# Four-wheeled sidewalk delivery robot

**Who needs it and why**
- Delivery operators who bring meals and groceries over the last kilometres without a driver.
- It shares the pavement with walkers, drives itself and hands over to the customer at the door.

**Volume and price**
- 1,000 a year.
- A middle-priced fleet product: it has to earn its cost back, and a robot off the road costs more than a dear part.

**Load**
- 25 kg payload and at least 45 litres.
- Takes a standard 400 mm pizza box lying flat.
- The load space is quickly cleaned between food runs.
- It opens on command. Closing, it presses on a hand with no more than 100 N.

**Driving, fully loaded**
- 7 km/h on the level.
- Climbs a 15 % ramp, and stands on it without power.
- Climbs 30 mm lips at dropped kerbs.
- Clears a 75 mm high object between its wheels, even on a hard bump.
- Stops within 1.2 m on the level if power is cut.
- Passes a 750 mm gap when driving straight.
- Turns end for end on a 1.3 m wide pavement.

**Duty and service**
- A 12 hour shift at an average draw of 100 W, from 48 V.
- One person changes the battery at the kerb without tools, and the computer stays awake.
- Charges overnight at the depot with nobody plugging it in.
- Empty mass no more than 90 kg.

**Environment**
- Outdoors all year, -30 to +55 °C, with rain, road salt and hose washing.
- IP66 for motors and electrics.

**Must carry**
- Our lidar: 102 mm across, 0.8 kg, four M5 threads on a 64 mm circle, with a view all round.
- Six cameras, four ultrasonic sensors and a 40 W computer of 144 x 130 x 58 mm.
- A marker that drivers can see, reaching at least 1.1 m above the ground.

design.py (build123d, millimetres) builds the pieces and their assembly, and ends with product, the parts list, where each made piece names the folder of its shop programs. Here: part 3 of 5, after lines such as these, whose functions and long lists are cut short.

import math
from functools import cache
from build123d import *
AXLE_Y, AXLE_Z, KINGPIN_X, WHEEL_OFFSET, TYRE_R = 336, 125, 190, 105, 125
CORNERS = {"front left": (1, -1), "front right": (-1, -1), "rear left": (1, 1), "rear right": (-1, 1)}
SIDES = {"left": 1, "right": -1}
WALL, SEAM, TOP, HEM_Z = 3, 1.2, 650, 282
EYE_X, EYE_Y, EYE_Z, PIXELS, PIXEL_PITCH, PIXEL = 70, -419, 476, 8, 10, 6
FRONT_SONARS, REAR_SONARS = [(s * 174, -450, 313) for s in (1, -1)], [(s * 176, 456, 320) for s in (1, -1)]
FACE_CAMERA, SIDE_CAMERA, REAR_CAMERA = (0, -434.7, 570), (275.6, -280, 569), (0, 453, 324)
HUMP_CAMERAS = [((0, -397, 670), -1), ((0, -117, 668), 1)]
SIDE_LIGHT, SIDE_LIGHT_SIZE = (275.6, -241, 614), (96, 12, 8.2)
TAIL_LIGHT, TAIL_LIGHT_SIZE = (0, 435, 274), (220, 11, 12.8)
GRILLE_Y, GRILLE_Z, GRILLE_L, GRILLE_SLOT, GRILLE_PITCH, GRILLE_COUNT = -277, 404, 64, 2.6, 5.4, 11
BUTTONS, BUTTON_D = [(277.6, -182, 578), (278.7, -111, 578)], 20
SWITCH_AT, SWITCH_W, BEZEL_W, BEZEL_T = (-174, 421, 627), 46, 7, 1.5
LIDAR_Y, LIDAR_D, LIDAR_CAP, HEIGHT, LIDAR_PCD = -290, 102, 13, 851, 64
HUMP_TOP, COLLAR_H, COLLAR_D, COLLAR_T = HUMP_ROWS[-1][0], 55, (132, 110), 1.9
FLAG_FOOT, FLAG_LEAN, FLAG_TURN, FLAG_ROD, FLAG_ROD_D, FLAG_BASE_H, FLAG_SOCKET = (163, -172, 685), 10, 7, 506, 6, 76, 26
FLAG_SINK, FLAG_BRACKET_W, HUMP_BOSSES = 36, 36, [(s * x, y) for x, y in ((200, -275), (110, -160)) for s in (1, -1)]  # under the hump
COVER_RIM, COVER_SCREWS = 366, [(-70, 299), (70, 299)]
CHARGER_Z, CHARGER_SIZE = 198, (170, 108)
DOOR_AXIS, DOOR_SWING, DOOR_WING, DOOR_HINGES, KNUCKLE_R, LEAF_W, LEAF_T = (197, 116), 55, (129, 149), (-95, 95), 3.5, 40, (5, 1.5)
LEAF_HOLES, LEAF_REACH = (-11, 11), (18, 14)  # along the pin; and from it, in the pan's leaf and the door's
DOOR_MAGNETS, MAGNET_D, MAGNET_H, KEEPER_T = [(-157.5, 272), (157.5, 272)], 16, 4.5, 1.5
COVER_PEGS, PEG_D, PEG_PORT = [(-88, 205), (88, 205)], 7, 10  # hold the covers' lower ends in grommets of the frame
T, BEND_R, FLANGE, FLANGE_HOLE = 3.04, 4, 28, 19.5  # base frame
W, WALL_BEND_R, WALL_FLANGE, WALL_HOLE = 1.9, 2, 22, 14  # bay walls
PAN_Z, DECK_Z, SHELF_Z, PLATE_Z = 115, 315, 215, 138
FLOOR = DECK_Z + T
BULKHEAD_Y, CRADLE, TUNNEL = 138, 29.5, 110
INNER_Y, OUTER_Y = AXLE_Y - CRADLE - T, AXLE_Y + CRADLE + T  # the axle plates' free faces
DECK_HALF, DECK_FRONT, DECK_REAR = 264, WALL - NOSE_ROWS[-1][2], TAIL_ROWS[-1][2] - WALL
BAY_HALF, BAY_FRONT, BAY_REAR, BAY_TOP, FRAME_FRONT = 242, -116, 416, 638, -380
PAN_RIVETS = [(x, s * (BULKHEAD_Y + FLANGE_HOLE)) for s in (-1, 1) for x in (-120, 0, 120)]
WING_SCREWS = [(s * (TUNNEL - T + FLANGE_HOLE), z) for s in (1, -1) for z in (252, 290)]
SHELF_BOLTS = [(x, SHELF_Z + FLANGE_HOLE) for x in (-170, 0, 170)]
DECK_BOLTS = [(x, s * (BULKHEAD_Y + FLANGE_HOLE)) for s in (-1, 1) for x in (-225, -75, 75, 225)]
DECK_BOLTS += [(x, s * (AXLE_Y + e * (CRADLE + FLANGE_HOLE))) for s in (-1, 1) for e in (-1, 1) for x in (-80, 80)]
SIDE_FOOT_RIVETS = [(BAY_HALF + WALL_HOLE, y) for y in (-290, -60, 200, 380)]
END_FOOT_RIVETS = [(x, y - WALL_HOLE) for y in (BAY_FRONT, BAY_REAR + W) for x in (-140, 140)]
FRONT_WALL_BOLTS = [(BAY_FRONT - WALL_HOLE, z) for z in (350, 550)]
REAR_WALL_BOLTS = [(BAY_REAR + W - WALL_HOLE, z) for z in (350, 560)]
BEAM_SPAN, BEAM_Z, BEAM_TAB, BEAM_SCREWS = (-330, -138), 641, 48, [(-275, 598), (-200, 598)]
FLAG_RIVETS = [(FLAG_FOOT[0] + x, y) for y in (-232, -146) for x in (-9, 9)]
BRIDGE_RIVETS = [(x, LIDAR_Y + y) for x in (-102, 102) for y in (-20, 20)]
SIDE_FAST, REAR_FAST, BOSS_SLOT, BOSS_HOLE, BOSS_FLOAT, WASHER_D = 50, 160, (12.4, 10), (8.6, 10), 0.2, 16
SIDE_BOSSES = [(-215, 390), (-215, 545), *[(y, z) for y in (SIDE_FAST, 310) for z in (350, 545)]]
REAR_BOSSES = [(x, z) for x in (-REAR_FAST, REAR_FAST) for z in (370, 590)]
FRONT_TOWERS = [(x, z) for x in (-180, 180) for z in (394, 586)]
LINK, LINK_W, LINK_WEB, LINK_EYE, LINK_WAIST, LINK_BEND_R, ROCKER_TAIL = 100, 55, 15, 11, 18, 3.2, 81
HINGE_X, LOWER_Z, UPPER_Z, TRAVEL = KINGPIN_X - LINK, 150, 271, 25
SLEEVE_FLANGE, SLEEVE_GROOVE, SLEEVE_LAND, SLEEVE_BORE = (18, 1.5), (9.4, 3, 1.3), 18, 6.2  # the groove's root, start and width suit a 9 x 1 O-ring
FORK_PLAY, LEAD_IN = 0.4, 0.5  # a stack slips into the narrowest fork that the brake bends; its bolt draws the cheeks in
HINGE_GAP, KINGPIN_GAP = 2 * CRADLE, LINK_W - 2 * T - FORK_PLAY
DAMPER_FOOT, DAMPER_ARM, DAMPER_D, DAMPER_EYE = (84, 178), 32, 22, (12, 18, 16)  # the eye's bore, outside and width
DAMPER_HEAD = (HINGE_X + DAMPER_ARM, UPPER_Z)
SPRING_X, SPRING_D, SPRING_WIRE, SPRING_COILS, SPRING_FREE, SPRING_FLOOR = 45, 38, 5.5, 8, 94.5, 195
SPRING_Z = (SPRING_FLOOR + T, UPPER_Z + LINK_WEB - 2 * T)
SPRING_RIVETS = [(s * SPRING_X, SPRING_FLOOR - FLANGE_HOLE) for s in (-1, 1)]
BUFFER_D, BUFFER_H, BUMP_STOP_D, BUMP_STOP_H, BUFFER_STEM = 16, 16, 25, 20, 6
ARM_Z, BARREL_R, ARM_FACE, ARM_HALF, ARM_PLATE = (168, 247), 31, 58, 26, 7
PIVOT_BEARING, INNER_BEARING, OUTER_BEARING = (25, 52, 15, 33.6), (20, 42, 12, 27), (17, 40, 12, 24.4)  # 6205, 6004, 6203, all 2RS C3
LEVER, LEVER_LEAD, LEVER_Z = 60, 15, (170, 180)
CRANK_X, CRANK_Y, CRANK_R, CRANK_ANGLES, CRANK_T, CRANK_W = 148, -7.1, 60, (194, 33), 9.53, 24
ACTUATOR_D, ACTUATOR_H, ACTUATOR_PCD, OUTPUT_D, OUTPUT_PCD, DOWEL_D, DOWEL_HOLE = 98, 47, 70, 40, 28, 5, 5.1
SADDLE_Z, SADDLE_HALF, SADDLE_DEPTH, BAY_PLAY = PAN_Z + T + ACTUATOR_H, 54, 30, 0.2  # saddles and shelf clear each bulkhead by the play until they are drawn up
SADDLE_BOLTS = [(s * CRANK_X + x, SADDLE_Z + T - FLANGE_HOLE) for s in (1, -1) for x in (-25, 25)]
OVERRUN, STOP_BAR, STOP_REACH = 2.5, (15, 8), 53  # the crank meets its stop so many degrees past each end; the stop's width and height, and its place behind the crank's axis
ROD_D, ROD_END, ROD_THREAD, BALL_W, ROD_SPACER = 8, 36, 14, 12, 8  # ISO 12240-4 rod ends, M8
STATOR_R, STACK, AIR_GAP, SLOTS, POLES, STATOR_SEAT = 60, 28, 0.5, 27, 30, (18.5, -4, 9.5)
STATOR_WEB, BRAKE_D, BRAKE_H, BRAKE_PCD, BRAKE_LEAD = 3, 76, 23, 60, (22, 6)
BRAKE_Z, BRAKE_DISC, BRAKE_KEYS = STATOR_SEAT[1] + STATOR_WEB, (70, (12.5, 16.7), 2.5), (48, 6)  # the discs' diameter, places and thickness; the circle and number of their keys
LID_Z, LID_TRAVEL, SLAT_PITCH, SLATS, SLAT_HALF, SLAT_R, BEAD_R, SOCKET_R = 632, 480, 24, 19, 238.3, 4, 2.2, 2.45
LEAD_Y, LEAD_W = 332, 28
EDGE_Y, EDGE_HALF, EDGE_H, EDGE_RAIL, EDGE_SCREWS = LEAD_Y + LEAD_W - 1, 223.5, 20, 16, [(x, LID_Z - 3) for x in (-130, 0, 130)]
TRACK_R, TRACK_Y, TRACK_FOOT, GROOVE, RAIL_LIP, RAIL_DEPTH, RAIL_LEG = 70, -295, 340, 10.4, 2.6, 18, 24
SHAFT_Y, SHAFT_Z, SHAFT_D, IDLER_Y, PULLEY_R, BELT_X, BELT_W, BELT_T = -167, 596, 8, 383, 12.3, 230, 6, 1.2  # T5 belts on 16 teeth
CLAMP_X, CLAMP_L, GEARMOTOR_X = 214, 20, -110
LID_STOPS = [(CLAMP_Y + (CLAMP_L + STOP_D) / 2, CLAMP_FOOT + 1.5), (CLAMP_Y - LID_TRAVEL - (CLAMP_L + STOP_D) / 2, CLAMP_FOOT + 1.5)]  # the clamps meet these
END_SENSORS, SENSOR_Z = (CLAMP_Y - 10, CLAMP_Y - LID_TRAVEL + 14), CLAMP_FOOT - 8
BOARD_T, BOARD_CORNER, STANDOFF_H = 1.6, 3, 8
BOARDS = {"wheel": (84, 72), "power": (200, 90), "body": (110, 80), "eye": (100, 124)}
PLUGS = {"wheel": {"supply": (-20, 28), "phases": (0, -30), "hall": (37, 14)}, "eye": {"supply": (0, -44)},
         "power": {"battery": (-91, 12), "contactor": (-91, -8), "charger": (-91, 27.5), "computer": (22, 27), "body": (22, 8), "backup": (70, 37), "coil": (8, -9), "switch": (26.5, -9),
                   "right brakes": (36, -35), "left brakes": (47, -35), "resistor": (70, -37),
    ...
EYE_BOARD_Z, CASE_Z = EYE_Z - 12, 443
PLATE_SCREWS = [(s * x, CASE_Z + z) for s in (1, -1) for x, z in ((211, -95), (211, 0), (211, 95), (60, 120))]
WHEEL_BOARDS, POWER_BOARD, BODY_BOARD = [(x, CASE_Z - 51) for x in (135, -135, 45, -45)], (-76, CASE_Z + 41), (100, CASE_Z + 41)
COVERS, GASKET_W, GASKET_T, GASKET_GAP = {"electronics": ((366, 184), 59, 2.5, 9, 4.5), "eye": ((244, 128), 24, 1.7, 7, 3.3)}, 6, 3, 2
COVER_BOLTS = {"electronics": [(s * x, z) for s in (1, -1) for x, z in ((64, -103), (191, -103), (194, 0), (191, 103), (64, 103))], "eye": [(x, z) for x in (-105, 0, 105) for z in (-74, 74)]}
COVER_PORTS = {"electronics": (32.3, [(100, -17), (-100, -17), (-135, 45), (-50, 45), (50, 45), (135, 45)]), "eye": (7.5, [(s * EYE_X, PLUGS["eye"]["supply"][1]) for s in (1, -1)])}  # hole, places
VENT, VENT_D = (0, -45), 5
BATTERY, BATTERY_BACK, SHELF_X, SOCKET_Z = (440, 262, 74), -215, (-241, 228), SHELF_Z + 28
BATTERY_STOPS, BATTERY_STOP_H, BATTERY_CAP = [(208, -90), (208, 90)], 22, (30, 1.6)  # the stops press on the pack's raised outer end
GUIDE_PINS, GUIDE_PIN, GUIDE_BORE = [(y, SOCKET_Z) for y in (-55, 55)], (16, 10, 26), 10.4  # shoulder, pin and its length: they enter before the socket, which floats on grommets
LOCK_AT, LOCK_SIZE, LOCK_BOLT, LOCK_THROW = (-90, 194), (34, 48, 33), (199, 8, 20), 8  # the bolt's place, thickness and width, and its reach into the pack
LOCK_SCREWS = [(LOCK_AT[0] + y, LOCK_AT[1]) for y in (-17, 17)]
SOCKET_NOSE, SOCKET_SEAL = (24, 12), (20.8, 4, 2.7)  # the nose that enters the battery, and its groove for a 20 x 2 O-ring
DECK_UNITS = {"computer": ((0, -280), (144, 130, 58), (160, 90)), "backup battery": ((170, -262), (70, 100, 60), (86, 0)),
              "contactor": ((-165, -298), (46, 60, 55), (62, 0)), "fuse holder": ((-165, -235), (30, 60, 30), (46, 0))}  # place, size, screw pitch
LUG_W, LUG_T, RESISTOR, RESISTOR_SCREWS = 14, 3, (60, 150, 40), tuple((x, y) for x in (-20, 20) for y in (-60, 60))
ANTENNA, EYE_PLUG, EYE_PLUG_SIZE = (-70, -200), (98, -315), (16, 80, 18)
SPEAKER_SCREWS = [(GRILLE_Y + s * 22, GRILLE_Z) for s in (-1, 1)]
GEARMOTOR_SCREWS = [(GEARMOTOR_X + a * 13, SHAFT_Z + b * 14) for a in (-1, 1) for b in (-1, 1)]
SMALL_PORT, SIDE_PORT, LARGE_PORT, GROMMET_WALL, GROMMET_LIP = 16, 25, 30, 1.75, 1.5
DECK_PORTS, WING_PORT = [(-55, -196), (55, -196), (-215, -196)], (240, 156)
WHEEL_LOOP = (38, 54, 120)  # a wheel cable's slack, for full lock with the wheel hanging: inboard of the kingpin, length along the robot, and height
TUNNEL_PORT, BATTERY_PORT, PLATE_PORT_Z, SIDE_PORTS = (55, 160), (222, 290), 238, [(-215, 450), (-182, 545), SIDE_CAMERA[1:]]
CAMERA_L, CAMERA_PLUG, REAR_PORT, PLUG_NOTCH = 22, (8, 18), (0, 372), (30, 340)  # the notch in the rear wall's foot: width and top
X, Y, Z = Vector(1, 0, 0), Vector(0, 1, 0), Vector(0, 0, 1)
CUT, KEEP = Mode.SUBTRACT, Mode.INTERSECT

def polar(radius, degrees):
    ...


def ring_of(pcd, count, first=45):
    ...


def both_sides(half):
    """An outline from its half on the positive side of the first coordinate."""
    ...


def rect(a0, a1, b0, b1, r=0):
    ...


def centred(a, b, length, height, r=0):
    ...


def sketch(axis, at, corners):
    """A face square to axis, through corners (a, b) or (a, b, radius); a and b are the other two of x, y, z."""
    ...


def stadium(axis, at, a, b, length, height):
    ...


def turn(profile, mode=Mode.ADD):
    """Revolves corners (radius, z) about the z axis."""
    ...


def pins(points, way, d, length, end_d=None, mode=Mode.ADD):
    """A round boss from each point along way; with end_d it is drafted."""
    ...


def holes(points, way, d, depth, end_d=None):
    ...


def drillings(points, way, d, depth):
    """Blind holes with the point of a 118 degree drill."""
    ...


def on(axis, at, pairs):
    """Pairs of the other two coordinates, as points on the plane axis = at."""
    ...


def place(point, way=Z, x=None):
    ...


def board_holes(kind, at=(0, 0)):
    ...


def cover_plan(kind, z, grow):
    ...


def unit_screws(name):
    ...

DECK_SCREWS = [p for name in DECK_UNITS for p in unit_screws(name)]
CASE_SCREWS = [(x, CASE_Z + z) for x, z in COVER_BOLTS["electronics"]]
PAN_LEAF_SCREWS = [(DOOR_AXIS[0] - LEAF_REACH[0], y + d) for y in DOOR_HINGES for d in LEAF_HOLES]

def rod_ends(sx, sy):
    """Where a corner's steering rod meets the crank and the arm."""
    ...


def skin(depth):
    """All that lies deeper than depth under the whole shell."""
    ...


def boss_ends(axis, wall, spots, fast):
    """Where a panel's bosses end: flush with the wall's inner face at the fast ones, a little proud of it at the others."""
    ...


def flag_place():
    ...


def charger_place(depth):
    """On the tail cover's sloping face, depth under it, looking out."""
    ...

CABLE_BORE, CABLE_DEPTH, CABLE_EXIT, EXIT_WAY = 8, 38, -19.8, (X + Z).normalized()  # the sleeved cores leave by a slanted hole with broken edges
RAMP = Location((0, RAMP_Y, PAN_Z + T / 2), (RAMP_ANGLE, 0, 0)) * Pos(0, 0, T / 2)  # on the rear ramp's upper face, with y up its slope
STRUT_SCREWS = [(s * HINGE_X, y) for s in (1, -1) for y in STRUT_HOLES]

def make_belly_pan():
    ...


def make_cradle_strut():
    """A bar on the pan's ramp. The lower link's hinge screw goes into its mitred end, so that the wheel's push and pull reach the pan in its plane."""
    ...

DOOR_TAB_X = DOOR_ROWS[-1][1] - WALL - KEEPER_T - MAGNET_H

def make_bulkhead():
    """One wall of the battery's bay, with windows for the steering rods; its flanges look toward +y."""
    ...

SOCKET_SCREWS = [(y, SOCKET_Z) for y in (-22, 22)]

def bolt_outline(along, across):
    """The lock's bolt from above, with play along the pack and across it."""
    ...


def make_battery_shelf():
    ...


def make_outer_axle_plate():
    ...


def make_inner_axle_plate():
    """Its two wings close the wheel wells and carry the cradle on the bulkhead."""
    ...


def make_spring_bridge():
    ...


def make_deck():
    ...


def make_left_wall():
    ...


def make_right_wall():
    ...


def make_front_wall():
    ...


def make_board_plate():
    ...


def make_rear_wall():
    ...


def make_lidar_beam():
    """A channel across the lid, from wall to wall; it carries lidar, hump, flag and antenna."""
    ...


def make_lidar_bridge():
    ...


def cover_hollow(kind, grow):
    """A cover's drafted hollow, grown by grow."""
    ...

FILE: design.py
def sealed_cover(kind):
    (_, depth, wall, pad, hole), (port, ports) = COVERS[kind], COVER_PORTS[kind]
    with BuildPart() as cover:
        add(cover_hollow(kind, wall))
        extrude(cover_plan(kind, 0, 20), GASKET_GAP, mode=CUT)
        extrude(cover_plan(kind, GASKET_GAP, GASKET_W + pad + 1), wall)
        add(cover_hollow(kind, 0), mode=CUT)
        pins(on("z", 0, COVER_BOLTS[kind]), Z, pad, GASKET_GAP)
        holes(on("z", 0, COVER_BOLTS[kind]), Z, hole, GASKET_GAP + wall)
        holes(on("z", depth, ports), Z, port, wall)
        holes([(*VENT, depth)], Z, VENT_D, wall)
    return cover.part


def cover_gasket(kind):
    """Drawn free, so that it stands into its seat."""
    with BuildPart() as gasket:
        extrude(cover_plan(kind, 0, GASKET_W), GASKET_T)
        extrude(cover_plan(kind, 0, 0), GASKET_T, mode=CUT)
    return gasket.part


@cache
def make_electronics_cover():
    return sealed_cover("electronics")


@cache
def make_eye_cover():
    return sealed_cover("eye")


@cache
def make_electronics_gasket():
    return cover_gasket("electronics")


@cache
def make_eye_gasket():
    return cover_gasket("eye")


# ---- Circuit boards, bare
def bare_board(kind):
    with BuildPart() as board:
        extrude(sketch("z", 0, centred(0, 0, *BOARDS[kind], BOARD_CORNER)), BOARD_T)
        holes(on("z", 0, board_holes(kind)), Z, 3.2, BOARD_T)
    return board.part


@cache
def make_wheel_controller():
    return bare_board("wheel")


@cache
def make_power_board():
    return bare_board("power")


@cache
def make_body_controller():
    return bare_board("body")


@cache
def make_eye_board():
    return bare_board("eye")


# ---- Bought parts, to their catalogue sizes
HEADS = {"ISO4762": {5: (8.5, 5), 6: (10, 6)}, "ISO7380": {3: (5.7, 1.65), 4: (7.6, 2.2), 5: (9.5, 2.75), 6: (10.5, 3.3), 8: (14, 4.4)}, "TAPPING": {2.9: (5.5, 2.4), 3.5: (6.6, 2.9), 4.2: (8, 3.5)}}


def hexagon(across_flats):
    return [polar(across_flats / math.sqrt(3), 60 * k) for k in range(6)]


@cache
def screw(standard, d, length):
    r = d / 2
    with BuildPart() as part:
        if standard == "ISO10642":
            top, head = 0, [(r, -0.62 * d), (1.12 * d, 0)]
        else:
            across, top = HEADS[standard][d]
            head = [(r, 0), (across / 2, 0), *([(across / 2, top)] if standard == "ISO4762" else [(across / 2, 0.3 * top), (0.29 * across, top)])]
        tip = [(0.1 * d, -length), (r, 0.8 * d - length)] if standard == "TAPPING" else [(r, -length)]
        turn([(0, -length), *tip, *head, (0, top)])
        extrude(sketch("z", top, hexagon(0.6 * d)), -0.3 * d, mode=CUT)
    return part.part


@cache
def make_panel_screw():
    with BuildPart() as part:
        pins([(0, 0, 0)], Z, WASHER_D, 1)
        add(Pos(0, 0, 1) * screw("TAPPING", 4.2, 16))
    return part.part


@cache
def revolved(*profile):
    with BuildPart() as part:
        turn(profile)
    return part.part


def tube(bore, d, length, z=0):
    return revolved(*rect(bore / 2, d / 2, z, z + length))


def rivet(grip):
    return revolved((0, -grip - 2.4), (2.3, -grip - 1.6), (3.5, -grip), (2, -grip), (2, 0), (3.5, 0), (2.3, 1.6), (0, 2.4))


def grommet(hole, panel):
    """Its flange lies under z = 0, and its lip on the panel's far face."""
    r, bore, top = hole / 2, hole / 2 - GROMMET_WALL, panel + GROMMET_LIP
    return revolved((bore, -GROMMET_LIP), (r + 2.5, -GROMMET_LIP), (r + 2.5, 0), (r, 0), (r, panel), (r + 0.6, panel), (r - 0.4, top), (bore, top))


def buffer(height, d=BUFFER_D):
    return revolved((0, -height), (d / 2, -height), (d / 2, 0), (3.05, 0), (3.05, T), (0, T))


CONNECTOR = {32: (7, 26, 36, 5), 16: (5, 17, 19, 4)}  # by thread: reach inside and outside with the plug on, and the nut's flats and height


def connector(d):
    """It goes in from inside, up to its sealing flange at z = 0; the nut goes on outside. Socket and plug are one body."""
    inside, outside, _, nut_height = CONNECTOR[d]
    r, thread = d / 2, nut_height + 4
    return revolved((0, -inside), (r, -inside), (r + 3, -2), (r + 3, 0), (r, 0), (r, thread), (r - 1, thread), (r - 1, outside), (0, outside))


def clinch_nut(d, shank, body):
    return revolved((d / 2, -0.9), (shank / 2, -0.9), (shank / 2, 0), (body / 2, 0), (body / 2, 2), (d / 2, 2))


@cache
def nut(d, across_flats, height, collar=0):
    with BuildPart() as part:
        extrude(sketch("z", 0, hexagon(across_flats)), height)
        if collar:
            pins([(0, 0, height)], Z, 0.94 * across_flats, collar, 0.8 * across_flats)
        holes([(0, 0, 0)], Z, d, height + collar)
    return part.part


@cache
def locknut(bore, d, height):
    with BuildPart() as part:
        turn([(bore / 2, 0), (0.42 * d, 0), (d / 2, 1.7), (d / 2, height), (bore / 2, height)])
        with PolarLocations(d / 2, 4):
            Box(4, 4.5, 3 * height, mode=CUT)
    return part.part


def bearing_rings(bearing):
    bore, d, width, between = bearing
    return tube(bore, between, width), tube(between + 0.2, d, width)


@cache
def o_ring(bore, cord):
    with BuildPart() as part:
        Torus((bore + cord) / 2, cord / 2)
    return part.part


@cache
def damper_half(*profile):
    """The body or the rod of a damper, along z from its eye."""
    bore, d, width = DAMPER_EYE
    with BuildPart() as part:
        turn(profile)
        pins([(0, -width / 2, 0)], Y, d, width)
        holes([(0, -width / 2, 0)], Y, bore + 0.06, width)
    return part.part


def damper_sleeve(gap):
    r, waist, end = DAMPER_EYE[0] / 2, DAMPER_EYE[2] / 2 + 0.1, gap / 2
    half = [(r, waist), (r + 1, waist), (r + 1, end - LEAD_IN), (r + 1 - LEAD_IN, end), (SLEEVE_BORE / 2, end)]
    return revolved(*[(a, -z) for a, z in half[::-1]], *half)


def tapped(d, spots, way, depth, pitch=None):
    """The listing of a bought part's tapped holes."""
    pitch = pitch or {3: 0.5, 4: 0.7, 5: 0.8, 6: 1, 8: 1.25}[d]
    return [{"male": False, "d": d, "pitch": pitch, "from": list(p), "to": list(Vector(p) + way * depth)} for p in spots]


@cache
def block(size, spots=(), d=4, depth=8):
    """A cased unit that stands on z = 0, with tapped holes in its foot."""
    with BuildPart() as part:
        extrude(sketch("z", 0, centred(0, 0, *size[:2], min(size[:2]) / 8)), size[2])
        if spots:
            holes(on("z", 0, spots), Z, d, depth)
    return part.part


@cache
def deck_unit(name):
    """A cased unit with lugs, which is screwed down from above."""
    (x, y), size, (pitch, _) = DECK_UNITS[name]
    spots = [(a - x, b - y) for a, b in unit_screws(name)]
    with BuildPart() as part:
        add(block(size))
        for b in {b for _, b in spots}:
            extrude(stadium("z", 0, 0, b, pitch + LUG_W, LUG_W), LUG_T)
        holes(on("z", 0, spots), Z, 4.5, LUG_T)
    return part.part


@cache
def make_computer():
    size = DECK_UNITS["computer"][1]
    with BuildPart() as part:
        add(deck_unit("computer"))
        with Locations((0, 0, size[2])), GridLocations(12, 0, 10, 1):
            Box(7, size[1] + 2, 24, mode=CUT)
    return part.part


OUTPUT_TOP = LEVER_Z[1] - CRANK_T - PAN_Z - T


@cache
def make_actuator_case():
    r = ACTUATOR_D / 2
    with BuildPart() as part:
        turn([(0, 0), (r, 0), (r, 32), (r - 6, 36), (r - 6, ACTUATOR_H - 2), (r - 8, ACTUATOR_H), (OUTPUT_D / 2 + 0.3, ACTUATOR_H), (OUTPUT_D / 2 + 0.3, ACTUATOR_H - 8), (0, ACTUATOR_H - 8)])
        holes(on("z", 0, ring_of(ACTUATOR_PCD, 4)), Z, 5, 10)
        holes(on("z", ACTUATOR_H, ring_of(ACTUATOR_PCD, 4)), -Z, 4, 9)
    return part.part


@cache
def make_actuator_output():
    with BuildPart() as part:
        turn([(0, ACTUATOR_H - 7.8), (OUTPUT_D / 2, ACTUATOR_H - 7.8), (OUTPUT_D / 2, OUTPUT_TOP), (5.9, OUTPUT_TOP), (5.9, OUTPUT_TOP + 3), (0, OUTPUT_TOP + 3)])
        holes(on("z", OUTPUT_TOP, ring_of(OUTPUT_PCD, 4)), -Z, 5, 11)
        pins(on("z", OUTPUT_TOP, ring_of(OUTPUT_PCD, 2, 0)), Z, DOWEL_D - 0.02, 8)
    return part.part


@cache
def make_rod_end():
    with BuildPart() as part:
        Cylinder(12, 9)
        pins([(9, 0, 0)], X, 9, 6, 12.5)
        pins([(15, 0, 0)], X, 12.5, ROD_END - 20)
        pins([(ROD_END - 5, 0, 0)], X, 16, 5)
        Sphere(8, mode=CUT)
        holes([(ROD_END, 0, 0)], -X, ROD_D, 17)
    return part.part


@cache
def make_rod_ball():
    with BuildPart() as part:
        Sphere(7.9)
        Box(20, 20, BALL_W, mode=KEEP)
        Cylinder(4.02, BALL_W, mode=CUT)
    return part.part


GEARBOX_SPOTS = tuple((x - GEARMOTOR_X, z - SHAFT_Z) for x, z in GEARMOTOR_SCREWS)


@cache
def make_gearmotor_case():
    back = BAY_FRONT - W - SHAFT_Y
    with BuildPart() as part:
        extrude(sketch("x", -19, rect(-26, back, -40, 22, 4)), 38)
        pins([(0, -26, -20)], -Y, 37, 72)
        holes([(-19, 0, 0)], X, 16.2, 38)
        holes(on("y", back, GEARBOX_SPOTS), -Y, 4, 9)
    return part.part


@cache
def with_set_screw(profile, z):
    with BuildPart() as part:
        turn(profile)
        holes([(0, 0, z)], X, 4, 12)
    return part.part


def pulley_profile(bore, hub):
    side, flange = BELT_W / 2 + 0.5, PULLEY_R + 2.2
    rim = [(flange, -side - 1), (flange, -side), (PULLEY_R, -side), (PULLEY_R, side), (flange, side), (flange, side + 1)]
    return ((bore / 2, -side - 1 - hub), *([(9, -side - 1 - hub), (9, -side - 1)] if hub else []), *rim, *([(7, side + 1), (7, BAY_HALF - BELT_X - 1.2)] if hub else []), (bore / 2, BAY_HALF - BELT_X - 1.2 if hub else side + 1))


IDLER_REACH = BAY_HALF - BELT_X


@cache
def make_belt():
    """Its back only: the teeth of belts and pulleys are left off."""
    span = IDLER_Y - SHAFT_Y
    with BuildPart() as part:
        extrude(stadium("x", -BELT_W / 2, span / 2, 0, span + 2 * (PULLEY_R + BELT_T), 2 * (PULLEY_R + BELT_T)), BELT_W)
        extrude(stadium("x", -BELT_W / 2, span / 2, 0, span + 2 * PULLEY_R, 2 * PULLEY_R), BELT_W, mode=CUT)
    return part.part


LIDAR_H = HEIGHT - HUMP_TOP - COLLAR_H


@cache
def make_lidar():
    with BuildPart() as part:
        Cylinder(LIDAR_D / 2, LIDAR_H - LIDAR_CAP, align=(Align.CENTER, Align.CENTER, Align.MIN))
        holes(on("z", 0, ring_of(LIDAR_PCD, 4)), Z, 5, 13)
    return part.part


@cache
def make_battery():
    length, width, height = BATTERY
    (cap, rise), corner = BATTERY_CAP, Pos(-BATTERY_BACK, 0, 0)
    with BuildPart() as part:
        extrude(sketch("x", 0, rect(-width / 2, width / 2, 0, height, 6)), length)
        chamfer(part.faces().sort_by(Axis.X)[0].edges(), 3)
        extrude(sketch("y", 10 - width / 2, [(length - cap - 12, height), (length - cap, height + rise), (length, height + rise), (length, height)]), width - 20)
        extrude(stadium("x", length - 22, 0, 50, 110, 26), 22, mode=CUT)  # the grip
        extrude(corner * sketch("z", 0, bolt_outline(0.3, 2)), LOCK_THROW + 1, mode=CUT)
        holes([(0, 0, SOCKET_Z - SHELF_Z - T)], X, SOCKET_NOSE[0], SOCKET_NOSE[1] + 0.5)
        holes([(0, y, z - SHELF_Z - T) for y, z in GUIDE_PINS], X, GUIDE_BORE, GUIDE_PIN[2] + 2)
    return part.part


GUIDE_SHOULDER, GUIDE_THREAD = BATTERY_BACK - SHELF_X[0] - T, (10, 14)  # tapped and drilled
GUIDE_PROFILE = [(0, 0), (GUIDE_PIN[0] / 2, 0), (GUIDE_PIN[0] / 2, GUIDE_SHOULDER), (GUIDE_PIN[1] / 2, GUIDE_SHOULDER), (GUIDE_PIN[1] / 2, GUIDE_SHOULDER + GUIDE_PIN[2] - 8),
                 (2, GUIDE_SHOULDER + GUIDE_PIN[2]), (0, GUIDE_SHOULDER + GUIDE_PIN[2])]


@cache
def make_guide_pin():
    """Locates the pack's inner end and takes its jolts; the pack stops on the shoulder."""
    with BuildPart() as pin:
        turn(GUIDE_PROFILE)
        holes([(0, 0, 0)], Z, 5, GUIDE_THREAD[0])
        drillings([(0, 0, 0)], Z, 4.2, GUIDE_THREAD[1])
    return pin.part


BOLT_FOOT = SHELF_Z - 14


@cache
def make_lock_case():
    depth, width, height = LOCK_SIZE
    face = SHELF_X[1] - T
    with BuildPart() as part:
        extrude(sketch("y", LOCK_AT[0] - width / 2, [(face - depth, SHELF_Z - height), (face, SHELF_Z - height), (face, SHELF_Z, BEND_R + 1), (face - depth, SHELF_Z)]), width)
        extrude(sketch("z", BOLT_FOOT - LOCK_THROW, bolt_outline(0.1, 0.1)), height, mode=CUT)
        extrude(sketch("x", face, centred(*LOCK_AT, 2, 8)), -12, mode=CUT)  # the keyway
        holes(on("x", face, LOCK_SCREWS), -X, 4, 8)
    return part.part


@cache
def make_lock_bolt():
    """The pack presses it down by its bevel, and it springs up when the pack is home."""
    (x, thickness, width), top = LOCK_BOLT, SHELF_Z + T + LOCK_THROW - 0.3
    with BuildPart() as part:
        extrude(sketch("y", LOCK_AT[0] - width / 2, [(x, BOLT_FOOT), (x + thickness, BOLT_FOOT), (x + thickness, top - 6), (x + 1, top), (x, top)]), width)
    return part.part


LEAF_Z = PAN_Z + T - DOOR_AXIS[1]


@cache
def make_pan_leaf():
    """The fixed half of a door's hinge, about its pin, which lies along y."""
    with BuildPart() as part:
        extrude(sketch("y", -LEAF_W / 2, rect(-LEAF_REACH[0] - 7, 0, LEAF_Z, LEAF_Z + LEAF_T[0])), LEAF_W)
        pins([(0, -LEAF_W / 2, 0)], Y, 2 * KNUCKLE_R, LEAF_W)
        extrude(sketch("y", -LEAF_W / 4, centred(0, 0, 2 * KNUCKLE_R + 1, 20)), LEAF_W / 2, mode=CUT)
        pins([(0, -LEAF_W / 2, 0)], Y, KNUCKLE_R, LEAF_W)
        holes([(-LEAF_REACH[0], y, LEAF_Z) for y in LEAF_HOLES], Z, 4, LEAF_T[0])
    return part.part


@cache
def make_door_leaf():
    """The moving half; its lug meets the other's underside when the door is open."""
    half, back = LEAF_W / 4 - 0.1, KNUCKLE_R - LEAF_T[1]
    with BuildPart() as part:
        extrude(sketch("x", back, both_sides([(half, 0), (half, KNUCKLE_R + 1), (LEAF_W / 2, KNUCKLE_R + 1), (LEAF_W / 2, LEAF_REACH[1] + 5, 3)])), LEAF_T[1])
        pins([(0, -half, 0)], Y, 2 * KNUCKLE_R, 2 * half)
        extrude(Rotation(0, -DOOR_SWING, 0) * sketch("y", -half, rect(-2 * KNUCKLE_R, 0, 0, LEAF_Z)), 2 * half)
        holes([(0, -half, 0)], Y, KNUCKLE_R + 0.06, 2 * half)
        holes([(back, y, LEAF_REACH[1]) for y in LEAF_HOLES], X, 3.8, LEAF_T[1])
    return part.part


SOCKET_DEPTH, SOCKET_SPOTS = GUIDE_SHOULDER - GROMMET_LIP, tuple((y, 0) for y, _ in SOCKET_SCREWS)


@cache
def make_battery_socket():
    """Its contacts lie in a nose that seals in the battery's bore."""
    (d, length), (root, z, width) = SOCKET_NOSE, SOCKET_SEAL
    r = d / 2 - 0.1
    nose = [(0, 0), (r, 0), (r, z), (root / 2, z), (root / 2, z + width), (r, z + width), (r, length - 3), (r - 2, length), (0, length)]
    with BuildPart() as part:
        add(block((64, 30, SOCKET_DEPTH), SOCKET_SPOTS))
        turn([(a, SOCKET_DEPTH + b) for a, b in nose])
    return part.part


SENSOR_KEY = [(-2, -2), (2, -2), (2, 1), (1, 2), (-2, 2)]


@cache
def sensor(*profile):
    """A camera or ultrasonic sensor, with a flat for the jig that sets it upright and a keyed socket in its back."""
    r, back = profile[1]
    with BuildPart() as part:
        turn(profile)
        extrude(sketch("z", back, rect(-r, r, r - 1, r + 1)), 6, mode=CUT)
        extrude(sketch("z", back, SENSOR_KEY), 5, mode=CUT)
    return part.part


@cache
def make_camera_plug():
    with BuildPart() as part:
        pins([(0, 0, -CAMERA_L)], -Z, *CAMERA_PLUG)
        extrude(sketch("z", -CAMERA_L, SENSOR_KEY), 4.5)
    return part.part


@cache
def make_safety_edge():
    """The hollow rubber profile, with its switch in the nose: the black strip at the rear of the lid's opening. Its chambers are left off."""
    low, high, back = LID_Z - EDGE_H / 2, LID_Z + EDGE_H / 2, BAY_REAR - EDGE_RAIL
    with BuildPart() as part:
        extrude(sketch("x", -EDGE_HALF, [(back, low), (back, high), (EDGE_Y, high, 7), (EDGE_Y, low, 7)]), 2 * EDGE_HALF)
    return part.part


@cache
def make_edge_rail():
    with BuildPart() as part:
        extrude(sketch("y", BAY_REAR, centred(0, LID_Z, 2 * EDGE_HALF, EDGE_H)), -EDGE_RAIL)
        holes(on("y", BAY_REAR, EDGE_SCREWS), -Y, 4, 9)
    return part.part


@cache
def make_main_switch():
    """A sealed switch under a flap, with a bezel that lies on the shell's rear edge."""
    half = SWITCH_W / 2 - 0.05
    with BuildPart() as part:
        loft([sketch("y", y, rect(-half - 0.03 * y, half + 0.03 * y, 0.05 - 0.03 * y, top, 5)) for y, top in ((0.05, 27), (20, 27), (31, 12))], ruled=True)
        with BuildPart(mode=Mode.PRIVATE) as bezel:
            extrude(sketch("y", 1, rect(-half - BEZEL_W, half + BEZEL_W, -BEZEL_W, 40, 5 + BEZEL_W)), 40)
            extrude(sketch("y", 1, rect(1 - half, half - 1, 1, 40, 4)), 40, mode=CUT)
            for depth, mode in ((-BEZEL_T, KEEP), (0, CUT)):
                add(Location(SWITCH_AT).inverse() * skin(depth), mode=mode)
        add(bezel.part)
        extrude(sketch("y", 14, rect(-17, 17, 12, 32, 3)), 20, mode=CUT)
    return part.part


@cache
def make_charger():
    with BuildPart() as part:
        extrude(stadium("z", -12, 0, 0, CHARGER_SIZE[0] - 14, CHARGER_SIZE[1] - 14), 12)
    return part.part


def light_strip(size):
    return block((size[0] - 16, size[1] - 4.1, 3))


# ---- Cables
def cable(d, *corners):
    """A cable through corners, bent round each at up to four diameters. A corner is a point of the frame, or (body, point)."""
    bodies, points = zip(*[(c[0], Vector(c[1])) if isinstance(tuple(c)[0], str) else ("frame", Vector(c)) for c in corners])
    ways = [(q - p).normalized() for p, q in zip(points, points[1:])]
    through = [[bodies[0], points[0], ways[0]]]
    for k in range(1, len(points) - 1):
        room = min((points[k] - points[k + s]).length * (0.95 if k + s in (0, len(ways)) else 0.48) for s in (-1, 1))
        reach = min(max(4 * d * math.tan(math.radians(ways[k - 1].get_angle(ways[k]) / 2)), d), room)
        through += [[bodies[k], points[k] - ways[k - 1] * reach, ways[k - 1]], [bodies[k], points[k] + ways[k] * reach, ways[k]]]
    through.append([bodies[-1], points[-1], ways[-1]])
    return {"d": d, "finish": "black rubber", "through": [[body, list(p), list(way)] for body, p, way in through]}


# What each of the electronics cover's six connectors carries; and the plugs of the boards behind it
WAYS = [("phases 1", "hall 1", "phases 3", "hall 3", "left brakes"), ("phases 4", "hall 4", "phases 2", "hall 2", "right brakes"), ("contactor", "charger", "battery minus", "battery plus", "resistor", "coil"),
        ("computer", "backup", "switch", "right steering", "left steering"),
        ("lid shut", "lid motor", "right light", "right speaker", "sonar 4", "sonar 2", "right eye", "tail light"),
        ("button 1", "button 2", "lid open", "left light", "left eye", "sonar 1", "sonar 3", "left speaker")]
SOCKETS = {**{f"{name} {k}": ("wheel", name, at) for k, at in enumerate(WHEEL_BOARDS, 1) for name in PLUGS["wheel"]},
           **{name: (kind, name, at) for kind, at in (("power", POWER_BOARD), ("body", BODY_BOARD)) for name in PLUGS[kind]},
           **{f"battery {pole}": ("power", "battery", POWER_BOARD) for pole in ("plus", "minus")}}
CASE_INSIDE, BOARD_Y, SERVICE_LOOP = BAY_FRONT - COVERS["electronics"][1], BAY_FRONT + W - STANDOFF_H, (-322, 52)
EYE_INSIDE = EYE_Y + COVERS["eye"][1]
FACE_LANE, PLUG_END = EYE_INSIDE + 11, CAMERA_L + CAMERA_PLUG[1]


def plug(label):
    """The top of a plug on one of the front wall's boards."""
    kind, name, at = SOCKETS[label]
    x, z = map(sum, zip(at, PLUGS[kind][name]))
    return Vector(x, BOARD_Y - BOARD_T - (6 if kind == "body" or name in ("hall", "coil", "switch", "left brakes", "right brakes") else 12), z)


def contact(label, y):
    (x, z), ways = next(pair for pair in zip(COVER_PORTS["electronics"][1], WAYS) if label in pair[1])
    u, v = ring_of(20, len(ways))[ways.index(label)]
    return Vector(x + u, y, CASE_Z + z + v)


def pigtail(label):
    """Inside the cover, from a plug to its connector, in a loop that lets the cover stand 150 off while it is plugged."""
    start, end = plug(label), contact(label, CASE_INSIDE + CONNECTOR[32][0])
    lane, middle, fold = (start.Y + end.Y) / 2, max((start.X + end.X) / 2, -148), CASE_Z + math.copysign(70, CASE_Z - start.Z)
    loop = [(middle + s * math.copysign(26, end.X - start.X), lane, fold) for s in (-1, 1)]
    return cable(5 if label.startswith(("battery", "contactor", "resistor")) else 4 if label.startswith("phases") else 3, start, (start.X, lane, start.Z), *loop, (end.X, lane, end.Z), end)


def jumper(a, b, lane):
    """Inside the cover, from board to board."""
    return cable(5, plug(a), (plug(a).X, lane, plug(a).Z), (plug(b).X, lane, plug(b).Z), plug(b))


def outlet(label, lane):
    """Outside the cover: from a cable's plug, through the loop that lets the boards be drawn 150 back, to a corner in the plane y = lane."""
    (far, width), start = SERVICE_LOOP, contact(label, CASE_INSIDE - CONNECTOR[32][1])
    shift = Z * math.copysign(width, CASE_Z - start.Z)
    return [start, contact(label, far), contact(label, far) + shift, contact(label, lane) + shift]


def unit_face(name, way, across=0, rise=16):
    """A point on the side of a unit that stands on the deck, and the corner before it."""
    (x, y), size, _ = DECK_UNITS[name]
    point = Vector(x, y, FLOOR + rise) + way * (abs(way.dot(Vector(size))) / 2) + Z.cross(way) * across
    return [point, point + way * 27]


def to_tunnel(side, dx, dy, dz=0):
    """Down through the deck and back through the front bulkhead."""
    (x, z), y = TUNNEL_PORT, DECK_PORTS[0][1] + dy
    return [(side * (x + dx), y, FLOOR + 44), (side * (x + dx), y, z + dz)]


def side_port(side, port, dy, dz, x=254):
    """From the front bay out through a side wall."""
    y, z = SIDE_PORTS[port]
    return [(side * 210, y + dy, z + dz), (side * x, y + dy, z + dz)]


def to_rear(side, dz, x, *end):
    """Outside a side wall and behind the rear wall, and through corners (y, z) to a part in the rear shell."""
    z, y = SIDE_PORTS[0][1] + dz, BAY_REAR + 11
    return [*side_port(side, 0, 4, dz), (side * 254, y, z), (x, y + 2, z), *on("x", x, end)]


def to_face(x, z):
    """Under the open lid's end, and up between it and the eye cover."""
    return [(x, FACE_LANE, FLOOR + 16), (x, FACE_LANE, z)]

def drive_cables(k, corner, side, end):
    (y, z), arm, kingpin = WING_PORT, f"{corner} arm", f"{corner} kingpin"
    tunnel = to_tunnel(side, 7, -5, -4) if end < 0 else to_tunnel(side, -5, 7, -3)
    inside, outside = CONNECTOR[16][:2]
    wing = lambda x: (side * (TUNNEL - T + x), end * y, z)
    axle = lambda x, z=AXLE_Z: (side * (KINGPIN_X + x), end * AXLE_Y, z)
    hub = lambda up, across, along: (arm, (side * (KINGPIN_X + WHEEL_OFFSET + along), end * AXLE_Y - side * across, AXLE_Z + up))
    jacket, web, yoke = hub(0, 0, CABLE_EXIT - 10), STATOR_SEAT[1] - 2.3, BRAKE_D / 2 + 0.5
    inboard, reach, level = WHEEL_LOOP
    slack = [(kingpin, (side * (KINGPIN_X - inboard), end * (AXLE_Y - reach), level)), (kingpin, axle(-inboard, level)), (arm, axle(30)), jacket]
    return [cable(6, *outlet(f"phases {k}", -240), *tunnel, (tunnel[1][0], end * y, z), wing(-inside)), cable(6, wing(outside), wing(39), *slack),
            cable(4, jacket, hub(0, 0, CABLE_EXIT), hub(web - CABLE_EXIT, 0, web), hub(yoke, 0, web)),
            cable(1.5, hub(yoke, BRAKE_LEAD[1], web - 3), hub(*BRAKE_LEAD, web - 3), hub(*BRAKE_LEAD, BRAKE_Z)),
            jumper(f"wheel {k}", f"supply {k}", -154 - 2 * k)]


def side_cables(name, side, n):
    eye = Vector(side * EYE_X, EYE_Y + BOARD_T + 6, EYE_BOARD_Z + PLUGS["eye"]["supply"][1])
    (front_x, front_y, front_z), (rear_x, rear_y, rear_z) = FRONT_SONARS[n - 1], REAR_SONARS[n - 1]
    steering = to_tunnel(side, 5, 6, -3)
    low = lambda x, y: (side * x, y, FLOOR + 16)
    coupler = lambda out, more=0: (side * EYE_PLUG[0], EYE_PLUG[1] + out * (EYE_PLUG_SIZE[1] / 2 + more), FLOOR + 10)
    face_loop = [coupler(-1, 21), (side * 46, FACE_LANE + 8, FLOOR + 10), (side * 46, FACE_LANE + 8, eye.Z - 60), (eye.X, FACE_LANE + 8, eye.Z - 36), (eye.X, FACE_LANE + 8, eye.Z)]
    return [cable(6, *outlet(f"{name} steering", -232), *steering, (steering[1][0], CRANK_Y - 60, steering[1][2]), (steering[1][0], CRANK_Y, PAN_Z + 15), (side * (CRANK_X - ACTUATOR_D / 2), CRANK_Y, PAN_Z + 15)),
            cable(4, *outlet(f"{name} eye", -244), (side * EYE_PLUG[0], -248, 410), coupler(1, 22), coupler(1)),
            cable(4, coupler(-1), *face_loop, eye),
            cable(3, *outlet(f"sonar {n}", -238), (side * 112, -242, 400), low(112, -244), low(112, FRAME_FRONT - 20), (front_x, front_y + 36, FLOOR + 16), (front_x, front_y + 36, front_z), (front_x, front_y + 20, front_z)),
            cable(3, *outlet(f"sonar {n + 2}", -220), *to_rear(side, 0, rear_x + side * 12, (rear_y - 31, rear_z + 32)), (rear_x, rear_y - 31, rear_z), (rear_x, rear_y - 20, rear_z)),
            cable(3, *outlet(f"{name} speaker", -224), *side_port(side, 0, -3, -4), (side * 254, SIDE_PORTS[0][0] - 3, GRILLE_Z), (side * 254, GRILLE_Y + 32, GRILLE_Z)),
            cable(3, *outlet(f"{name} light", -222), *side_port(side, 1, 0, 5, 257), (side * 257, SIDE_PORTS[1][0], SIDE_LIGHT[2]), (side * 257, SIDE_LIGHT[1] + 20, SIDE_LIGHT[2]),
                  (side * (SIDE_LIGHT[0] - SIDE_LIGHT_SIZE[2]), SIDE_LIGHT[1], SIDE_LIGHT[2])),
            cable(3, *unit_face("computer", X * side, 0, 44), *side_port(side, 2, 0, 0, SIDE_CAMERA[0] - PLUG_END))]


def to_tail(side, x, z):
    """Through the tunnel, and between the rear springs."""
    start = to_tunnel(side, 0, -7, 6)
    return [*start, (start[1][0], BULKHEAD_Y + 50, start[1][2]), (x, INNER_Y - 30, PLATE_PORT_Z - 16), (x, OUTER_Y + 14, PLATE_PORT_Z - 16), (x, OUTER_Y + 14, z)]


def from_battery(dx):
    x, z = BATTERY_PORT
    return [(dx - x - 4, 0, SOCKET_Z + 15), (dx - x - 4, 0, z), (dx - x, -110, z), (dx - x, DECK_PORTS[2][1], z), (dx - x, DECK_PORTS[2][1], FLOOR + 50)]


def to_roof(x, y, z):
    return [unit_face("computer", -Y, x)[0], *to_face(x, LID_Z - 36), (x, y, z)]


(_, FRONT_EYE_Y, FRONT_EYE_Z), (_, REAR_EYE_Y, REAR_EYE_Z) = (tip for tip, _ in HUMP_CAMERAS)

# Rails: 48 V 40 A from the battery through the main fuse to the power board; the charger has its own 10 A fuse. Behind the contactor: seven fused drive outlets (10 A; lid 5 A),
# the brakes' output (3 A) and the chopper (20 A), which switches the braking resistor in at 56.5 V and takes 1180 W when the battery takes no charge. All fuses are plugged.
# 15 V 5 A for the computer, held up by the backup battery, which has a charger; 12 V 5 A for the body controller and the contactor's coil; 5 V 2 A on the body controller for eyes and sound.
# Each hub motor has its wheel controller (12 A peak in the phases; phases, Hall sensors and brake in one cable); steering and lid motors have driver and encoder inside (48 V and CAN).
# The safety edge goes straight to the lid motor's driver. The body controller drives lights, eyes and speakers, reads the lid's end sensors and the buttons through 12 V inputs,
# and is master of the ultrasonic sensors' LIN bus. Lidar, cameras and antenna go to the computer.
# Park: the watchdog lifts the four spring brakes only while the computer's heartbeat says drive, so they are shut at a hand-over, with the lid powered.
# Stop: the service switch and the watchdog lie in series with the contactor's coil; either cuts all seven drives and lets the brakes close.
# At off the switch also shuts down both converters and the backup battery. Held at push against its spring, it lifts the brakes of a dead robot from the backup battery (5 A).
# Each loom is threaded from its large plug outward; its leads end in small keyed plugs that pass the grommets, so that every shell can be unplugged.
CABLES = [
    *[pigtail(label) for ways in WAYS for label in ways], jumper("body", "supply", -156),
    *[c for k, (corner, signs) in enumerate(CORNERS.items(), 1) for c in drive_cables(k, corner, *signs)],
    *[c for n, (name, side) in enumerate(SIDES.items(), 1) for c in side_cables(name, side, n)],
    cable(5, *from_battery(3), (-219, -235, FLOOR + 50), *unit_face("fuse holder", -X)[::-1]),
    cable(5, *from_battery(-3), *outlet("battery minus", -228)[::-1]),
    cable(5, *unit_face("fuse holder", X), *outlet("battery plus", -232)[::-1]),
    cable(8, *unit_face("contactor", X, 0, 40), (-115, -300, 450), *outlet("contactor", -250)[::-1]),
    cable(3, *unit_face("contactor", X, -18, 44), (-100, -300, 450), *outlet("coil", -240)[::-1]),
    cable(4, *unit_face("backup battery", -Y, 0, 44), (170, -339, 420), *outlet("backup", -260)[::-1]),
    cable(6, *unit_face("computer", -X, -30, 44), (-99, -250, 430), *outlet("computer", -236)[::-1]),
    cable(3, *outlet("switch", -222), *to_rear(-1, 5, SWITCH_AT[0] - 10, (SWITCH_AT[1] + 8, SWITCH_AT[2]))),
    cable(5, *outlet("charger", -240), *to_tail(-1, -4, CHARGER_Z + 4)[:-2], (-4, OUTER_Y + 20, PLATE_PORT_Z - 16), (-4, charger_place(WALL + 12).position.Y, CHARGER_Z + 10)),
    cable(3, *outlet("tail light", -222), *to_tail(1, 4, TAIL_LIGHT[2]), (4, TAIL_LIGHT[1] - TAIL_LIGHT_SIZE[2], TAIL_LIGHT[2])),
    cable(5, *outlet("lid motor", -232), (GEARMOTOR_X, SHAFT_Y - 125, SHAFT_Z - 62), (GEARMOTOR_X, SHAFT_Y - 125, SHAFT_Z - 20), (GEARMOTOR_X, SHAFT_Y - 98, SHAFT_Z - 20)),
    *[cable(3, *outlet(name, -226), (205, -222 - 4 * k, 560), (BAY_HALF - 3, -190, 574 + 4 * k), (BAY_HALF - 3, -166, 581 + 3 * k), (BAY_HALF - 3, y - 30, 581 + 6 * k), (BAY_HALF - 3, y - 12, SENSOR_Z))
      for k, (name, y) in enumerate(zip(("lid shut", "lid open"), END_SENSORS))],
    *[cable(3, *outlet(f"button {k + 1}", -220), *side_port(1, 1, 5 * k, -5, 252), (252, y, z - 12), (x - 14, y, z)) for k, (x, y, z) in enumerate(BUTTONS)],
    cable(3, *unit_face("computer", X, 14, 44), (150, -232, 440),
          *to_rear(1, 5, 0, (BAY_REAR + 16, REAR_PORT[1]), (BAY_REAR - 18, REAR_PORT[1]), (BAY_REAR - 18, REAR_CAMERA[2]), (REAR_CAMERA[1] - PLUG_END, REAR_CAMERA[2]))),
    cable(3, *to_roof(-14, -351, 672), (-14, -300, 672), (0, ANTENNA[1], BEAM_Z + W + 6), (ANTENNA[0] + 35, ANTENNA[1], BEAM_Z + W + 6)),
    cable(3, (-EDGE_HALF, BAY_REAR - 8, LID_Z), (4 - BAY_HALF, BAY_REAR - 8, LID_Z), (4 - BAY_HALF, BAY_REAR - 8, 580), (4 - BAY_HALF, SHAFT_Y - 70, 580), (GEARMOTOR_X - 18, SHAFT_Y - 70, 580)),
    cable(6, *outlet("resistor", -226), *to_tunnel(1, -7, -2, 5), (TUNNEL_PORT[0] - 7, -122, TUNNEL_PORT[1] + 5), (20, -96, PAN_Z + 24), (20, -RESISTOR[1] / 2, PAN_Z + 24)),
    cable(6, *to_roof(-30, -354, 678), (0, LIDAR_Y, 678), (0, LIDAR_Y, HUMP_TOP + COLLAR_H)),
    cable(3, *to_roof(26, -362, 648), (26, FRONT_EYE_Y + PLUG_END + 14, FRONT_EYE_Z), (0, FRONT_EYE_Y + PLUG_END + 14, FRONT_EYE_Z), (0, FRONT_EYE_Y + PLUG_END, FRONT_EYE_Z)),
    cable(3, *to_roof(32, -354, 672), (32, REAR_EYE_Y - 110, REAR_EYE_Z), (0, REAR_EYE_Y - 60, REAR_EYE_Z), (0, REAR_EYE_Y - PLUG_END, REAR_EYE_Z)),
    cable(3, unit_face("computer", -Y)[0], *to_face(0, FACE_CAMERA[2]), (0, FACE_CAMERA[1] + PLUG_END, FACE_CAMERA[2]))]


# ---- The lid's path
def track(s):
    """The point (y, z) of the guides that lies s ahead of the shut lead bar's hinge."""
    past = s - (LEAD_Y - TRACK_Y)
    angle = min(max(past / TRACK_R, 0), math.pi / 2)
    return TRACK_Y - min(past, 0) - TRACK_R * math.sin(angle), LID_Z - TRACK_R * (1 - math.cos(angle)) - max(past - TRACK_R * angle, 0)


def lid_pose(travel):
    """The joints' values with the lid open by travel, each slat's hinge on the track."""
    pose, s, heading = {"lid": travel}, travel, 0
    for k in range(SLATS):
        (y0, z0), ahead = track(s), s + SLAT_PITCH
        for _ in range(4):
            ahead += SLAT_PITCH - math.dist(track(ahead), (y0, z0))
        y1, z1 = track(ahead)
        slope = math.degrees(math.atan2(z0 - z1, y0 - y1))
        pose[f"slat {k + 1} hinge"], s, heading = round(slope - heading, 2), ahead, slope
    return pose


if __name__ == "__main__":
    signs = list(CORNERS.values())
    kingpins = [Location((sx * KINGPIN_X, sy * AXLE_Y, 0), (0, 0, 90 - 90 * sx)) for sx, sy in signs]
    wheels = [at * place((WHEEL_OFFSET, 0, AXLE_Z), X, Z) for at in kingpins]
    ends = [Rotation(0, 0, 180), Rotation(0, 0, 0)]  # front, rear
    hinges = lambda x, z, y=0: [place((sx * x, sy * (AXLE_Y + y), z), Y * sy) for sx, sy in signs]
    hinge_nuts = lambda x, z, y: [place((sx * x, sy * (AXLE_Y - y), z), Y * -sy) for sx, sy in signs]
    sleeves = lambda x, gap: [place((sx * x, sy * (AXLE_Y + e * gap / 2), z), Y * (-sy * e)) for z in (LOWER_Z, UPPER_Z) for sx, sy in signs for e in (1, -1)]
    hinge_sleeves, kingpin_sleeves = sleeves(HINGE_X, HINGE_GAP), sleeves(KINGPIN_X, KINGPIN_GAP)
    dampers = lambda a, b: [place((sx * a[0], sy * AXLE_Y, a[1]), way, Y.cross(way)) for sx, sy in signs for way in [Vector(sx * (b[0] - a[0]), 0, b[1] - a[1])]]
    link_nuts = [(x, z, y) for x, y in ((HINGE_X, CRADLE + T), (KINGPIN_X, LINK_W / 2)) for z in (LOWER_Z, UPPER_Z)][1:] + [(*DAMPER_FOOT, CRADLE + T), (*DAMPER_HEAD, LINK_W / 2)]
    each = lambda points, way: [place(p, way) for p in points]
    walls = lambda x, spots, out: [place((s * x, y, z), X * (s * out)) for s in (1, -1) for y, z in spots]
    actuators = [Location((s * CRANK_X, CRANK_Y, PAN_Z + T)) for s in (1, -1)]
    cranks = [Location((CRANK_X, CRANK_Y, LEVER_Z[1] - CRANK_T)), Location((-CRANK_X, CRANK_Y, LEVER_Z[1]), (0, 180, 0))]
    crank_stops = [Location((CRANK_X, CRANK_Y, SADDLE_Z + T)), Location((-CRANK_X, CRANK_Y, SADDLE_Z + T + STOP_BAR[1]), (0, 180, 0))]
    balls = [rod_ends(*c) for c in signs]
    rod_tips = [place(p, Z, (q - p).normalized()) for a, b in balls for p, q in ((a, b), (b, a))]
    pulleys = [place((s * BELT_X, SHAFT_Y, SHAFT_Z), X * s, -Y) for s in (1, -1)]
    gear_output = place((GEARMOTOR_X, SHAFT_Y, SHAFT_Z), X, -Y)
    idlers = [place((s * BELT_X, IDLER_Y, SHAFT_Z), X * s) for s in (1, -1)]
    flag_rod = flag_place() * Pos(0, 0, FLAG_BASE_H - FLAG_SOCKET)
    side_lights = [place((s * SIDE_LIGHT[0], *SIDE_LIGHT[1:]), X * s, Y) for s in (1, -1)]
    tail_light = place(TAIL_LIGHT, Y, X)
    cameras = [place(FACE_CAMERA, -Y), *[place(p, Y * way) for p, way in HUMP_CAMERAS], *walls(SIDE_CAMERA[0], [SIDE_CAMERA[1:]], 1), place(REAR_CAMERA, Y)]
    board = lambda at: place((at[0], BOARD_Y, at[1]), -Y, X)
    bend_y, bend_z = TRACK_Y, LID_Z - TRACK_R
    base_rivets = [*each(on("z", PAN_Z + 2 * T, PAN_RIVETS), Z),
                   *[end * place((x, AXLE_Y + e * (CRADLE + T), z), Y * e) for end in ends for e in (-1, 1) for x, z in SPRING_RIVETS],
                   *[Location((sx * SPRING_X, sy * AXLE_Y, SPRING_Z[0])) for sx, sy in signs]]
    # the frame's screws, by their joint and the piece that has their nuts: the place of the head, and the grip
    deck_row = lambda y: each(on("z", FLOOR, [p for p in DECK_BOLTS if p[1] == y]), Z)
    frame_screws = [
        *[("deck", f"{name}-{n}", end * at, 2 * T) for name, y in zip(("Bulkhead", "Inner axle plate", "Outer axle plate"), sorted({y for _, y in DECK_BOLTS if y > 0})) for n, end in enumerate(ends, 1) for at in deck_row(y)],
        *[(f"wings {n}", f"Inner axle plate-{n}", end * at, 2 * T) for n, end in enumerate(ends, 1) for at in each(on("y", BULKHEAD_Y, WING_SCREWS), -Y)],
        *[(f"saddles {n}", f"Steering saddle-{1 + (x < 0)}", place((x, s * (BULKHEAD_Y + T), z), Y * s), 2 * T + BAY_PLAY) for n, s in ((1, -1), (2, 1)) for x, z in SADDLE_BOLTS],
        *[(f"shelf {n}", f"Bulkhead-{n}", end * at, 2 * T + BAY_PLAY) for n, end in enumerate(ends, 1) for at in each(on("y", BULKHEAD_Y - BAY_PLAY - T, SHELF_BOLTS), -Y)],
        *[(f"{side} front", "Front wall-1", at, 2 * W) for side, s in SIDES.items() for at in each(on("x", s * (BAY_HALF + W), FRONT_WALL_BOLTS), X * s)],
        *[(f"{side} rear", f"{side.capitalize()} wall-1", at, 2 * W) for side, s in SIDES.items() for at in each(on("x", s * (BAY_HALF + 2 * W), REAR_WALL_BOLTS), X * s)]]
    doors = ends[::-1]  # left, right
    on_doors = lambda places: [door * at for door in doors for at in places]
    door_hinges = on_doors([Pos(DOOR_AXIS[0], y, DOOR_AXIS[1]) for y in DOOR_HINGES])
    panel_screws = [place((s * x, y, z), X * -s) for s in (1, -1) for x, y, z in boss_ends("x", BAY_HALF, SIDE_BOSSES, SIDE_FAST)] + each(boss_ends("y", BAY_REAR, REAR_BOSSES, REAR_FAST), -Y) + each(on("z", BEAM_Z, HUMP_BOSSES), -Z)
    foot_rivets = each(on("z", FLOOR + W, END_FOOT_RIVETS + [(s * x, y) for s in (1, -1) for x, y in SIDE_FOOT_RIVETS]) + on("z", BEAM_Z + W + T, FLAG_RIVETS), Z)
    cover_seats = lambda depth, out: [place((x, y + s * depth, z), Y * (s * out)) for y, s in ((DECK_FRONT, -1), (DECK_REAR, 1)) for x, z in COVER_SCREWS]
    unit = lambda name: Location((*DECK_UNITS[name][0], FLOOR)) * deck_unit(name)
    pivot_rings, inner_rings, outer_rings = map(bearing_rings, (PIVOT_BEARING, INNER_BEARING, OUTER_BEARING))
    pivots = [at * Pos(0, 0, z) for at in kingpins for z in (ARM_Z[0], ARM_Z[1] - PIVOT_BEARING[2])]
    socket, speaker_spots = place((BATTERY_BACK - SOCKET_DEPTH, 0, SOCKET_Z), X, Y), tuple((y - GRILLE_Y, 0) for y, _ in SPEAKER_SCREWS)
    wings = [place((sx * (TUNNEL - T), sy * WING_PORT[0], WING_PORT[1]), X * sx) for sx, sy in signs]
    seats = {"electronics": place((0, BAY_FRONT, CASE_Z), -Y, X), "eye": place((0, EYE_Y, EYE_BOARD_Z), Y, -X)}
    on_cover = lambda kind, spots, z: [seats[kind] * Pos(x, y, z) for x, y in spots]
    ports = lambda kind, outside: on_cover(kind, COVER_PORTS[kind][1], COVERS[kind][1] + outside * COVERS[kind][2])
    button = lambda d, length: screw("ISO7380", d, length)
    unit_seats = {"resistor": each(on("z", PAN_Z, RESISTOR_SCREWS), -Z), "lock": each(on("x", SHELF_X[1], LOCK_SCREWS), X), "lid motor": each(on("y", BAY_FRONT, GEARMOTOR_SCREWS), Y),
                  "board plate": each(on("y", BAY_FRONT + W, PLATE_SCREWS), Y), "safety edge": each(on("y", BAY_REAR + W, EDGE_SCREWS), Y)}
    for (side, s), door in zip(SIDES.items(), doors):
        unit_seats.update({f"{side} speaker": each(on("x", s * BAY_HALF, SPEAKER_SCREWS), X * -s), f"{side} stops": each(on("x", s * (BAY_HALF + W), LID_STOPS), X * s),
                           f"{side} door": [door * at for at in each(on("z", PAN_Z, PAN_LEAF_SCREWS), -Z)]})

    assembly = Compound(children=[
        Location() * make_belly_pan(),  # Belly pan-1
        *[end * make_bulkhead() for end in ends],  # Bulkhead
        *[end * make_inner_axle_plate() for end in ends],  # Inner axle plate
        *[end * make_outer_axle_plate() for end in ends],  # Outer axle plate
        *[end * Pos(0, AXLE_Y, 0) * make_spring_bridge() for end in ends],  # Spring bridge
        *[end * RAMP * Pos(s * HINGE_X, 0, 0) * make_cradle_strut() for end in ends for s in (1, -1)],  # Cradle strut
        *[end * RAMP * at * button(6, 16) for end in ends for at in each(on("z", -T, STRUT_SCREWS), -Z)],  # Strut screw, thread lock
        Location() * make_battery_shelf(),  # Battery shelf-1
        Location() * make_deck(),  # Deck-1
        Location() * make_left_wall(),  # Left wall-1
        Location() * make_right_wall(),  # Right wall-1
        Location() * make_front_wall(),  # Front wall-1
        Location() * make_board_plate(),  # Board plate-1
        Location() * make_rear_wall(),  # Rear wall-1
        Location() * make_lidar_beam(),  # Lidar beam-1
        Location() * make_lidar_bridge(),  # Lidar bridge-1
        *[at * rivet(2 * T) for at in base_rivets + [Location((sx * SPRING_X, sy * AXLE_Y, UPPER_Z + LINK_WEB)) for sx, sy in signs]],  # Base rivet
        *[at * rivet(T + W) for at in foot_rivets],  # Foot rivet
        *[at * rivet(2 * W) for at in each(on("z", BEAM_Z + 2 * W, BRIDGE_RIVETS), Z)],  # Wall rivet
        *[at * button(5, 10) for _, _, at, _ in frame_screws],  # Frame screw, thread lock
        *[at * place((0, 0, -grip), -Z) * clinch_nut(5, 6.4, 8.7) for _, _, at, grip in frame_screws],  # Frame nut
        *[at * connector(16) for at in wings],  # Wheel connector
        *[at * Pos(0, 0, T) * nut(16, *CONNECTOR[16][2:]) for at in wings],  # Wheel connector nut
        place((-BATTERY_PORT[0], -BULKHEAD_Y, BATTERY_PORT[1]), -Y) * grommet(SMALL_PORT, T),  # Small grommet-1
        *[at * grommet(LARGE_PORT, T) for at in [end * at for end in ends for at in each(on("y", BULKHEAD_Y, both_sides([TUNNEL_PORT])), Y)] + each(on("z", FLOOR, DECK_PORTS), -Z)],  # Large grommet
        *[at * grommet(SIDE_PORT, W) for at in walls(BAY_HALF + W, SIDE_PORTS, -1) + each(on("y", BAY_REAR + W, [REAR_PORT]), -Y)],  # Wall grommet
        *[at * grommet(PEG_PORT, WALL) for at in [end * at for end in ends for at in each(on("y", OUTER_Y, COVER_PEGS), -Y)] + each(on("x", SHELF_X[0] + T, SOCKET_SCREWS), -X)],  # Door grommet
        place((0, LIDAR_Y, HUMP_TOP), -Z) * grommet(LARGE_PORT, WALL + W),  # Roof grommet-1
        *[at * clinch_nut(4, 5.4, 7.9) for at in cover_seats(-T, -1) + each(on("y", BAY_FRONT + W, CASE_SCREWS), Y) + each(on("z", DECK_Z, DECK_SCREWS), -Z) + walls(DOOR_TAB_X - T, DOOR_MAGNETS, -1) + each(on("y", BAY_FRONT - W, PLATE_SCREWS), -Y)],  # Clinch nut M4
        *[at * clinch_nut(5, 6.4, 8.7) for at in each(on("y", FRAME_FRONT + W, FRONT_TOWERS), Y) + walls(BAY_HALF, BEAM_SCREWS, -1)],  # Clinch nut M5
